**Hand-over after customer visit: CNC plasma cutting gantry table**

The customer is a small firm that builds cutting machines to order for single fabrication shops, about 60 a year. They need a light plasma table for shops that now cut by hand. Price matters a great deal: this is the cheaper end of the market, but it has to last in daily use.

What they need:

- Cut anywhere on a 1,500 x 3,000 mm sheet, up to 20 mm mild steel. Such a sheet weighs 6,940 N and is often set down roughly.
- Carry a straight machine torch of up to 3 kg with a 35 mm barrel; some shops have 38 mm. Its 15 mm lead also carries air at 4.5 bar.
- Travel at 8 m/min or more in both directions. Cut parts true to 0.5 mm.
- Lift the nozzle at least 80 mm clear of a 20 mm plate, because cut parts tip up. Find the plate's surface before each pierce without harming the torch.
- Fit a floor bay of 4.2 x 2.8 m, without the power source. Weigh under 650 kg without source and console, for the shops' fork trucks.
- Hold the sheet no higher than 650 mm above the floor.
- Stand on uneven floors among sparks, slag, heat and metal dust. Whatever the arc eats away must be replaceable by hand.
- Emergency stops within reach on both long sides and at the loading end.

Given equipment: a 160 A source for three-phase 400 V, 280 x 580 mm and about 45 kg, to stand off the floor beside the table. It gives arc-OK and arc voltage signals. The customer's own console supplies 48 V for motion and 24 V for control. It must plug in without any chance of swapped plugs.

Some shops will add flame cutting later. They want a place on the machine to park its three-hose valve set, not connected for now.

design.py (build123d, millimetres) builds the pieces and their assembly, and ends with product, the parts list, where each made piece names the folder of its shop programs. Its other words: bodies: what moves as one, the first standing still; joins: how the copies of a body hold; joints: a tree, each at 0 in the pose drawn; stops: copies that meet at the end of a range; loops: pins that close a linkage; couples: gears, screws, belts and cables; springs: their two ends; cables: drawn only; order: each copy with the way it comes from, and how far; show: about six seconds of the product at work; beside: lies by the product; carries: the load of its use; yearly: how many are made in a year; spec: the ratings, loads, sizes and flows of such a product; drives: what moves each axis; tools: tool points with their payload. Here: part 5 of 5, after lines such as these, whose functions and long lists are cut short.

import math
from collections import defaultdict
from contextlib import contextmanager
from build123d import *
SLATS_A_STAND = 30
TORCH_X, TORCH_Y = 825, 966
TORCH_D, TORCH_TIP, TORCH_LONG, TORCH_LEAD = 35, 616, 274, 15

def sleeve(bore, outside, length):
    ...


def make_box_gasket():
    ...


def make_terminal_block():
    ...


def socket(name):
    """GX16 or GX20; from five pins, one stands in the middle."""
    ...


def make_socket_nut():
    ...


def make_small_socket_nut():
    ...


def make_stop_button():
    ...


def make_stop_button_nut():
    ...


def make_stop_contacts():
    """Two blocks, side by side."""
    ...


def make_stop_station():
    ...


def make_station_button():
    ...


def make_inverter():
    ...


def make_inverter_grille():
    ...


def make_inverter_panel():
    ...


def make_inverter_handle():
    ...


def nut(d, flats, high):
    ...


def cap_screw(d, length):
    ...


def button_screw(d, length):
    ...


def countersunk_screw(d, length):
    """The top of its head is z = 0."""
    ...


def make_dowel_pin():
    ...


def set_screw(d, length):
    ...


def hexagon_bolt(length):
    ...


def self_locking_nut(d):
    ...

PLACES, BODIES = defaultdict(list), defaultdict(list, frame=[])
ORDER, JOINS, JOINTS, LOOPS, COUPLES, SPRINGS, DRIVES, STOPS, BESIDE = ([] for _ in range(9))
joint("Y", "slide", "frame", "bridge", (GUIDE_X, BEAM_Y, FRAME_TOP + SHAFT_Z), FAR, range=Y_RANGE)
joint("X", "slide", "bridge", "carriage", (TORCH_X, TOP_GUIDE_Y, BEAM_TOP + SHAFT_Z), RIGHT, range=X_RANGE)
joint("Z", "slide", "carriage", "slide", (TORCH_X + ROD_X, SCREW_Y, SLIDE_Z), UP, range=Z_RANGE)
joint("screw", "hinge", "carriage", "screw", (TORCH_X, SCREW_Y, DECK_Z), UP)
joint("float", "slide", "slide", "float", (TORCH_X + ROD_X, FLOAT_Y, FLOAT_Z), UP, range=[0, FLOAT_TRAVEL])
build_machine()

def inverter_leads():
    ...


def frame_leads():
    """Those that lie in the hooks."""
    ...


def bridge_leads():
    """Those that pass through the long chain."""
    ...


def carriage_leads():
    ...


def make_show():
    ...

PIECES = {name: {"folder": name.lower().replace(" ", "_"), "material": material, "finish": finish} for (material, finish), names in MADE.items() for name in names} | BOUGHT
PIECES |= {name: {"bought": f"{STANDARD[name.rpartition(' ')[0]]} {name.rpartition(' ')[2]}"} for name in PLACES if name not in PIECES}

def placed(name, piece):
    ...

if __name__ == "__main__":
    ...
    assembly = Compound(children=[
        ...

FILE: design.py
        *placed("Left motor socket", socket("Left motor socket")),  # Left motor socket
        *placed("Right motor socket", socket("Right motor socket")),  # Right motor socket
        *placed("Cross motor socket", socket("Cross motor socket")),  # Cross motor socket
        *placed("Lifter socket", socket("Lifter socket")),  # Lifter socket
        *placed("Switch socket", socket("Switch socket")),  # Switch socket
        *placed("Stop socket", socket("Stop socket")),  # Stop socket
        *placed("Plasma socket", socket("Plasma socket")),  # Plasma socket
        *placed("Socket nut", make_socket_nut()),  # Socket nut
        *placed("Small socket nut", make_small_socket_nut()),  # Small socket nut
        *placed("Terminal block", make_terminal_block()),  # Terminal block
        *placed("Box gasket", make_box_gasket()),  # Box gasket
        *placed("Stop button", make_stop_button()),  # Stop button
        *placed("Stop button nut", make_stop_button_nut()),  # Stop button nut
        *placed("Stop contacts", make_stop_contacts()),  # Stop contacts
        *placed("Stop station", make_stop_station()),  # Stop station
        *placed("Station button", make_station_button()),  # Station button
        *placed("Inverter", make_inverter()),  # Inverter
        *placed("Inverter grille", make_inverter_grille()),  # Inverter grille
        *placed("Inverter panel", make_inverter_panel()),  # Inverter panel
        *placed("Inverter handle", make_inverter_handle()),  # Inverter handle
        *placed("Button screw M4x10", button_screw(4, 10)),  # Button screw M4x10
        *placed("Button screw M4x6", button_screw(4, 6)),  # Button screw M4x6
        *placed("Button screw M6x20", button_screw(6, 20)),  # Button screw M6x20
        *placed("Button screw M8x20", button_screw(8, 20)),  # Button screw M8x20
        *placed("Cap screw M3x10", cap_screw(3, 10)),  # Cap screw M3x10
        *placed("Cap screw M3x45", cap_screw(3, 45)),  # Cap screw M3x45
        *placed("Cap screw M3x50", cap_screw(3, 50)),  # Cap screw M3x50
        *placed("Cap screw M3x6", cap_screw(3, 6)),  # Cap screw M3x6
        *placed("Cap screw M4x12", cap_screw(4, 12)),  # Cap screw M4x12
        *placed("Cap screw M5x10", cap_screw(5, 10)),  # Cap screw M5x10
        *placed("Cap screw M5x12", cap_screw(5, 12)),  # Cap screw M5x12
        *placed("Cap screw M5x14", cap_screw(5, 14)),  # Cap screw M5x14
        *placed("Cap screw M5x16", cap_screw(5, 16)),  # Cap screw M5x16
        *placed("Cap screw M5x20", cap_screw(5, 20)),  # Cap screw M5x20
        *placed("Cap screw M5x25", cap_screw(5, 25)),  # Cap screw M5x25
        *placed("Cap screw M5x35", cap_screw(5, 35)),  # Cap screw M5x35
        *placed("Cap screw M5x45", cap_screw(5, 45)),  # Cap screw M5x45
        *placed("Cap screw M6x16", cap_screw(6, 16)),  # Cap screw M6x16
        *placed("Cap screw M6x20", cap_screw(6, 20)),  # Cap screw M6x20
        *placed("Countersunk screw M4x8", countersunk_screw(4, 8)),  # Countersunk screw M4x8
        *placed("Countersunk screw M5x20", countersunk_screw(5, 20)),  # Countersunk screw M5x20
        *placed("Dowel pin 6x20", make_dowel_pin()),  # Dowel pin 6x20
        *placed("Hexagon bolt M10x110", hexagon_bolt(110)),  # Hexagon bolt M10x110
        *placed("Hexagon bolt M10x120", hexagon_bolt(120)),  # Hexagon bolt M10x120
        *placed("Hexagon bolt M10x130", hexagon_bolt(130)),  # Hexagon bolt M10x130
        *placed("Hexagon bolt M10x70", hexagon_bolt(70)),  # Hexagon bolt M10x70
        *placed("Lock nut M16", nut(16, 24, 8)),  # Lock nut M16
        *placed("Nut M10", nut(10, 16, 8.4)),  # Nut M10
        *placed("Self-locking nut M5", self_locking_nut(5)),  # Self-locking nut M5
        *placed("Self-locking nut M6", self_locking_nut(6)),  # Self-locking nut M6
        *placed("Set screw M4x6", set_screw(4, 6)),  # Set screw M4x6
        *placed("Set screw M5x10", set_screw(5, 10)),  # Set screw M5x10
        *placed("Thin nut M8x1", nut(8, 13, 4)),  # Thin nut M8x1
        *placed("Washer M10", sleeve(10.5, 20, 2)),  # Washer M10
        *placed("Washer M5", sleeve(5.3, 10, 1)),  # Washer M5
    ])

product = {
    "name": "CNC plasma cutting gantry",
    "yearly": 60,
    "pieces": PIECES,
    "bodies": dict(BODIES),
    "joins": JOINS,
    "joints": JOINTS,
    "stops": STOPS,
    "loops": LOOPS,
    "couples": COUPLES,
    "springs": SPRINGS,
    "drives": DRIVES,
    "tools": [{"on": "Torch-1", "at": [TORCH_X, TORCH_Y, TORCH_TIP], "payload_kg": 3}],
    "cables": inverter_leads() + frame_leads() + bridge_leads() + carriage_leads(),
    "order": ORDER,
    "show": make_show(),
    "beside": BESIDE,
    "carries": [{"on": [f"Slat-{k + 1}" for k in range(2 * SLATS_A_STAND)], "newtons": 6940}],  # a whole sheet, 20 thick
    "spec": {
        "grams": 592000,
        "volts": 48,  # the motors' rail; the bought inverter has its own 400 V supply
        "flows": [{"of": "air", "bar": 4.5, "in": [TORCH_X, TORCH_Y, TORCH_TIP + TORCH_LONG - 2], "out": [TORCH_X, TORCH_Y, TORCH_TIP + 1], "bore": 1.5}],
    },
}
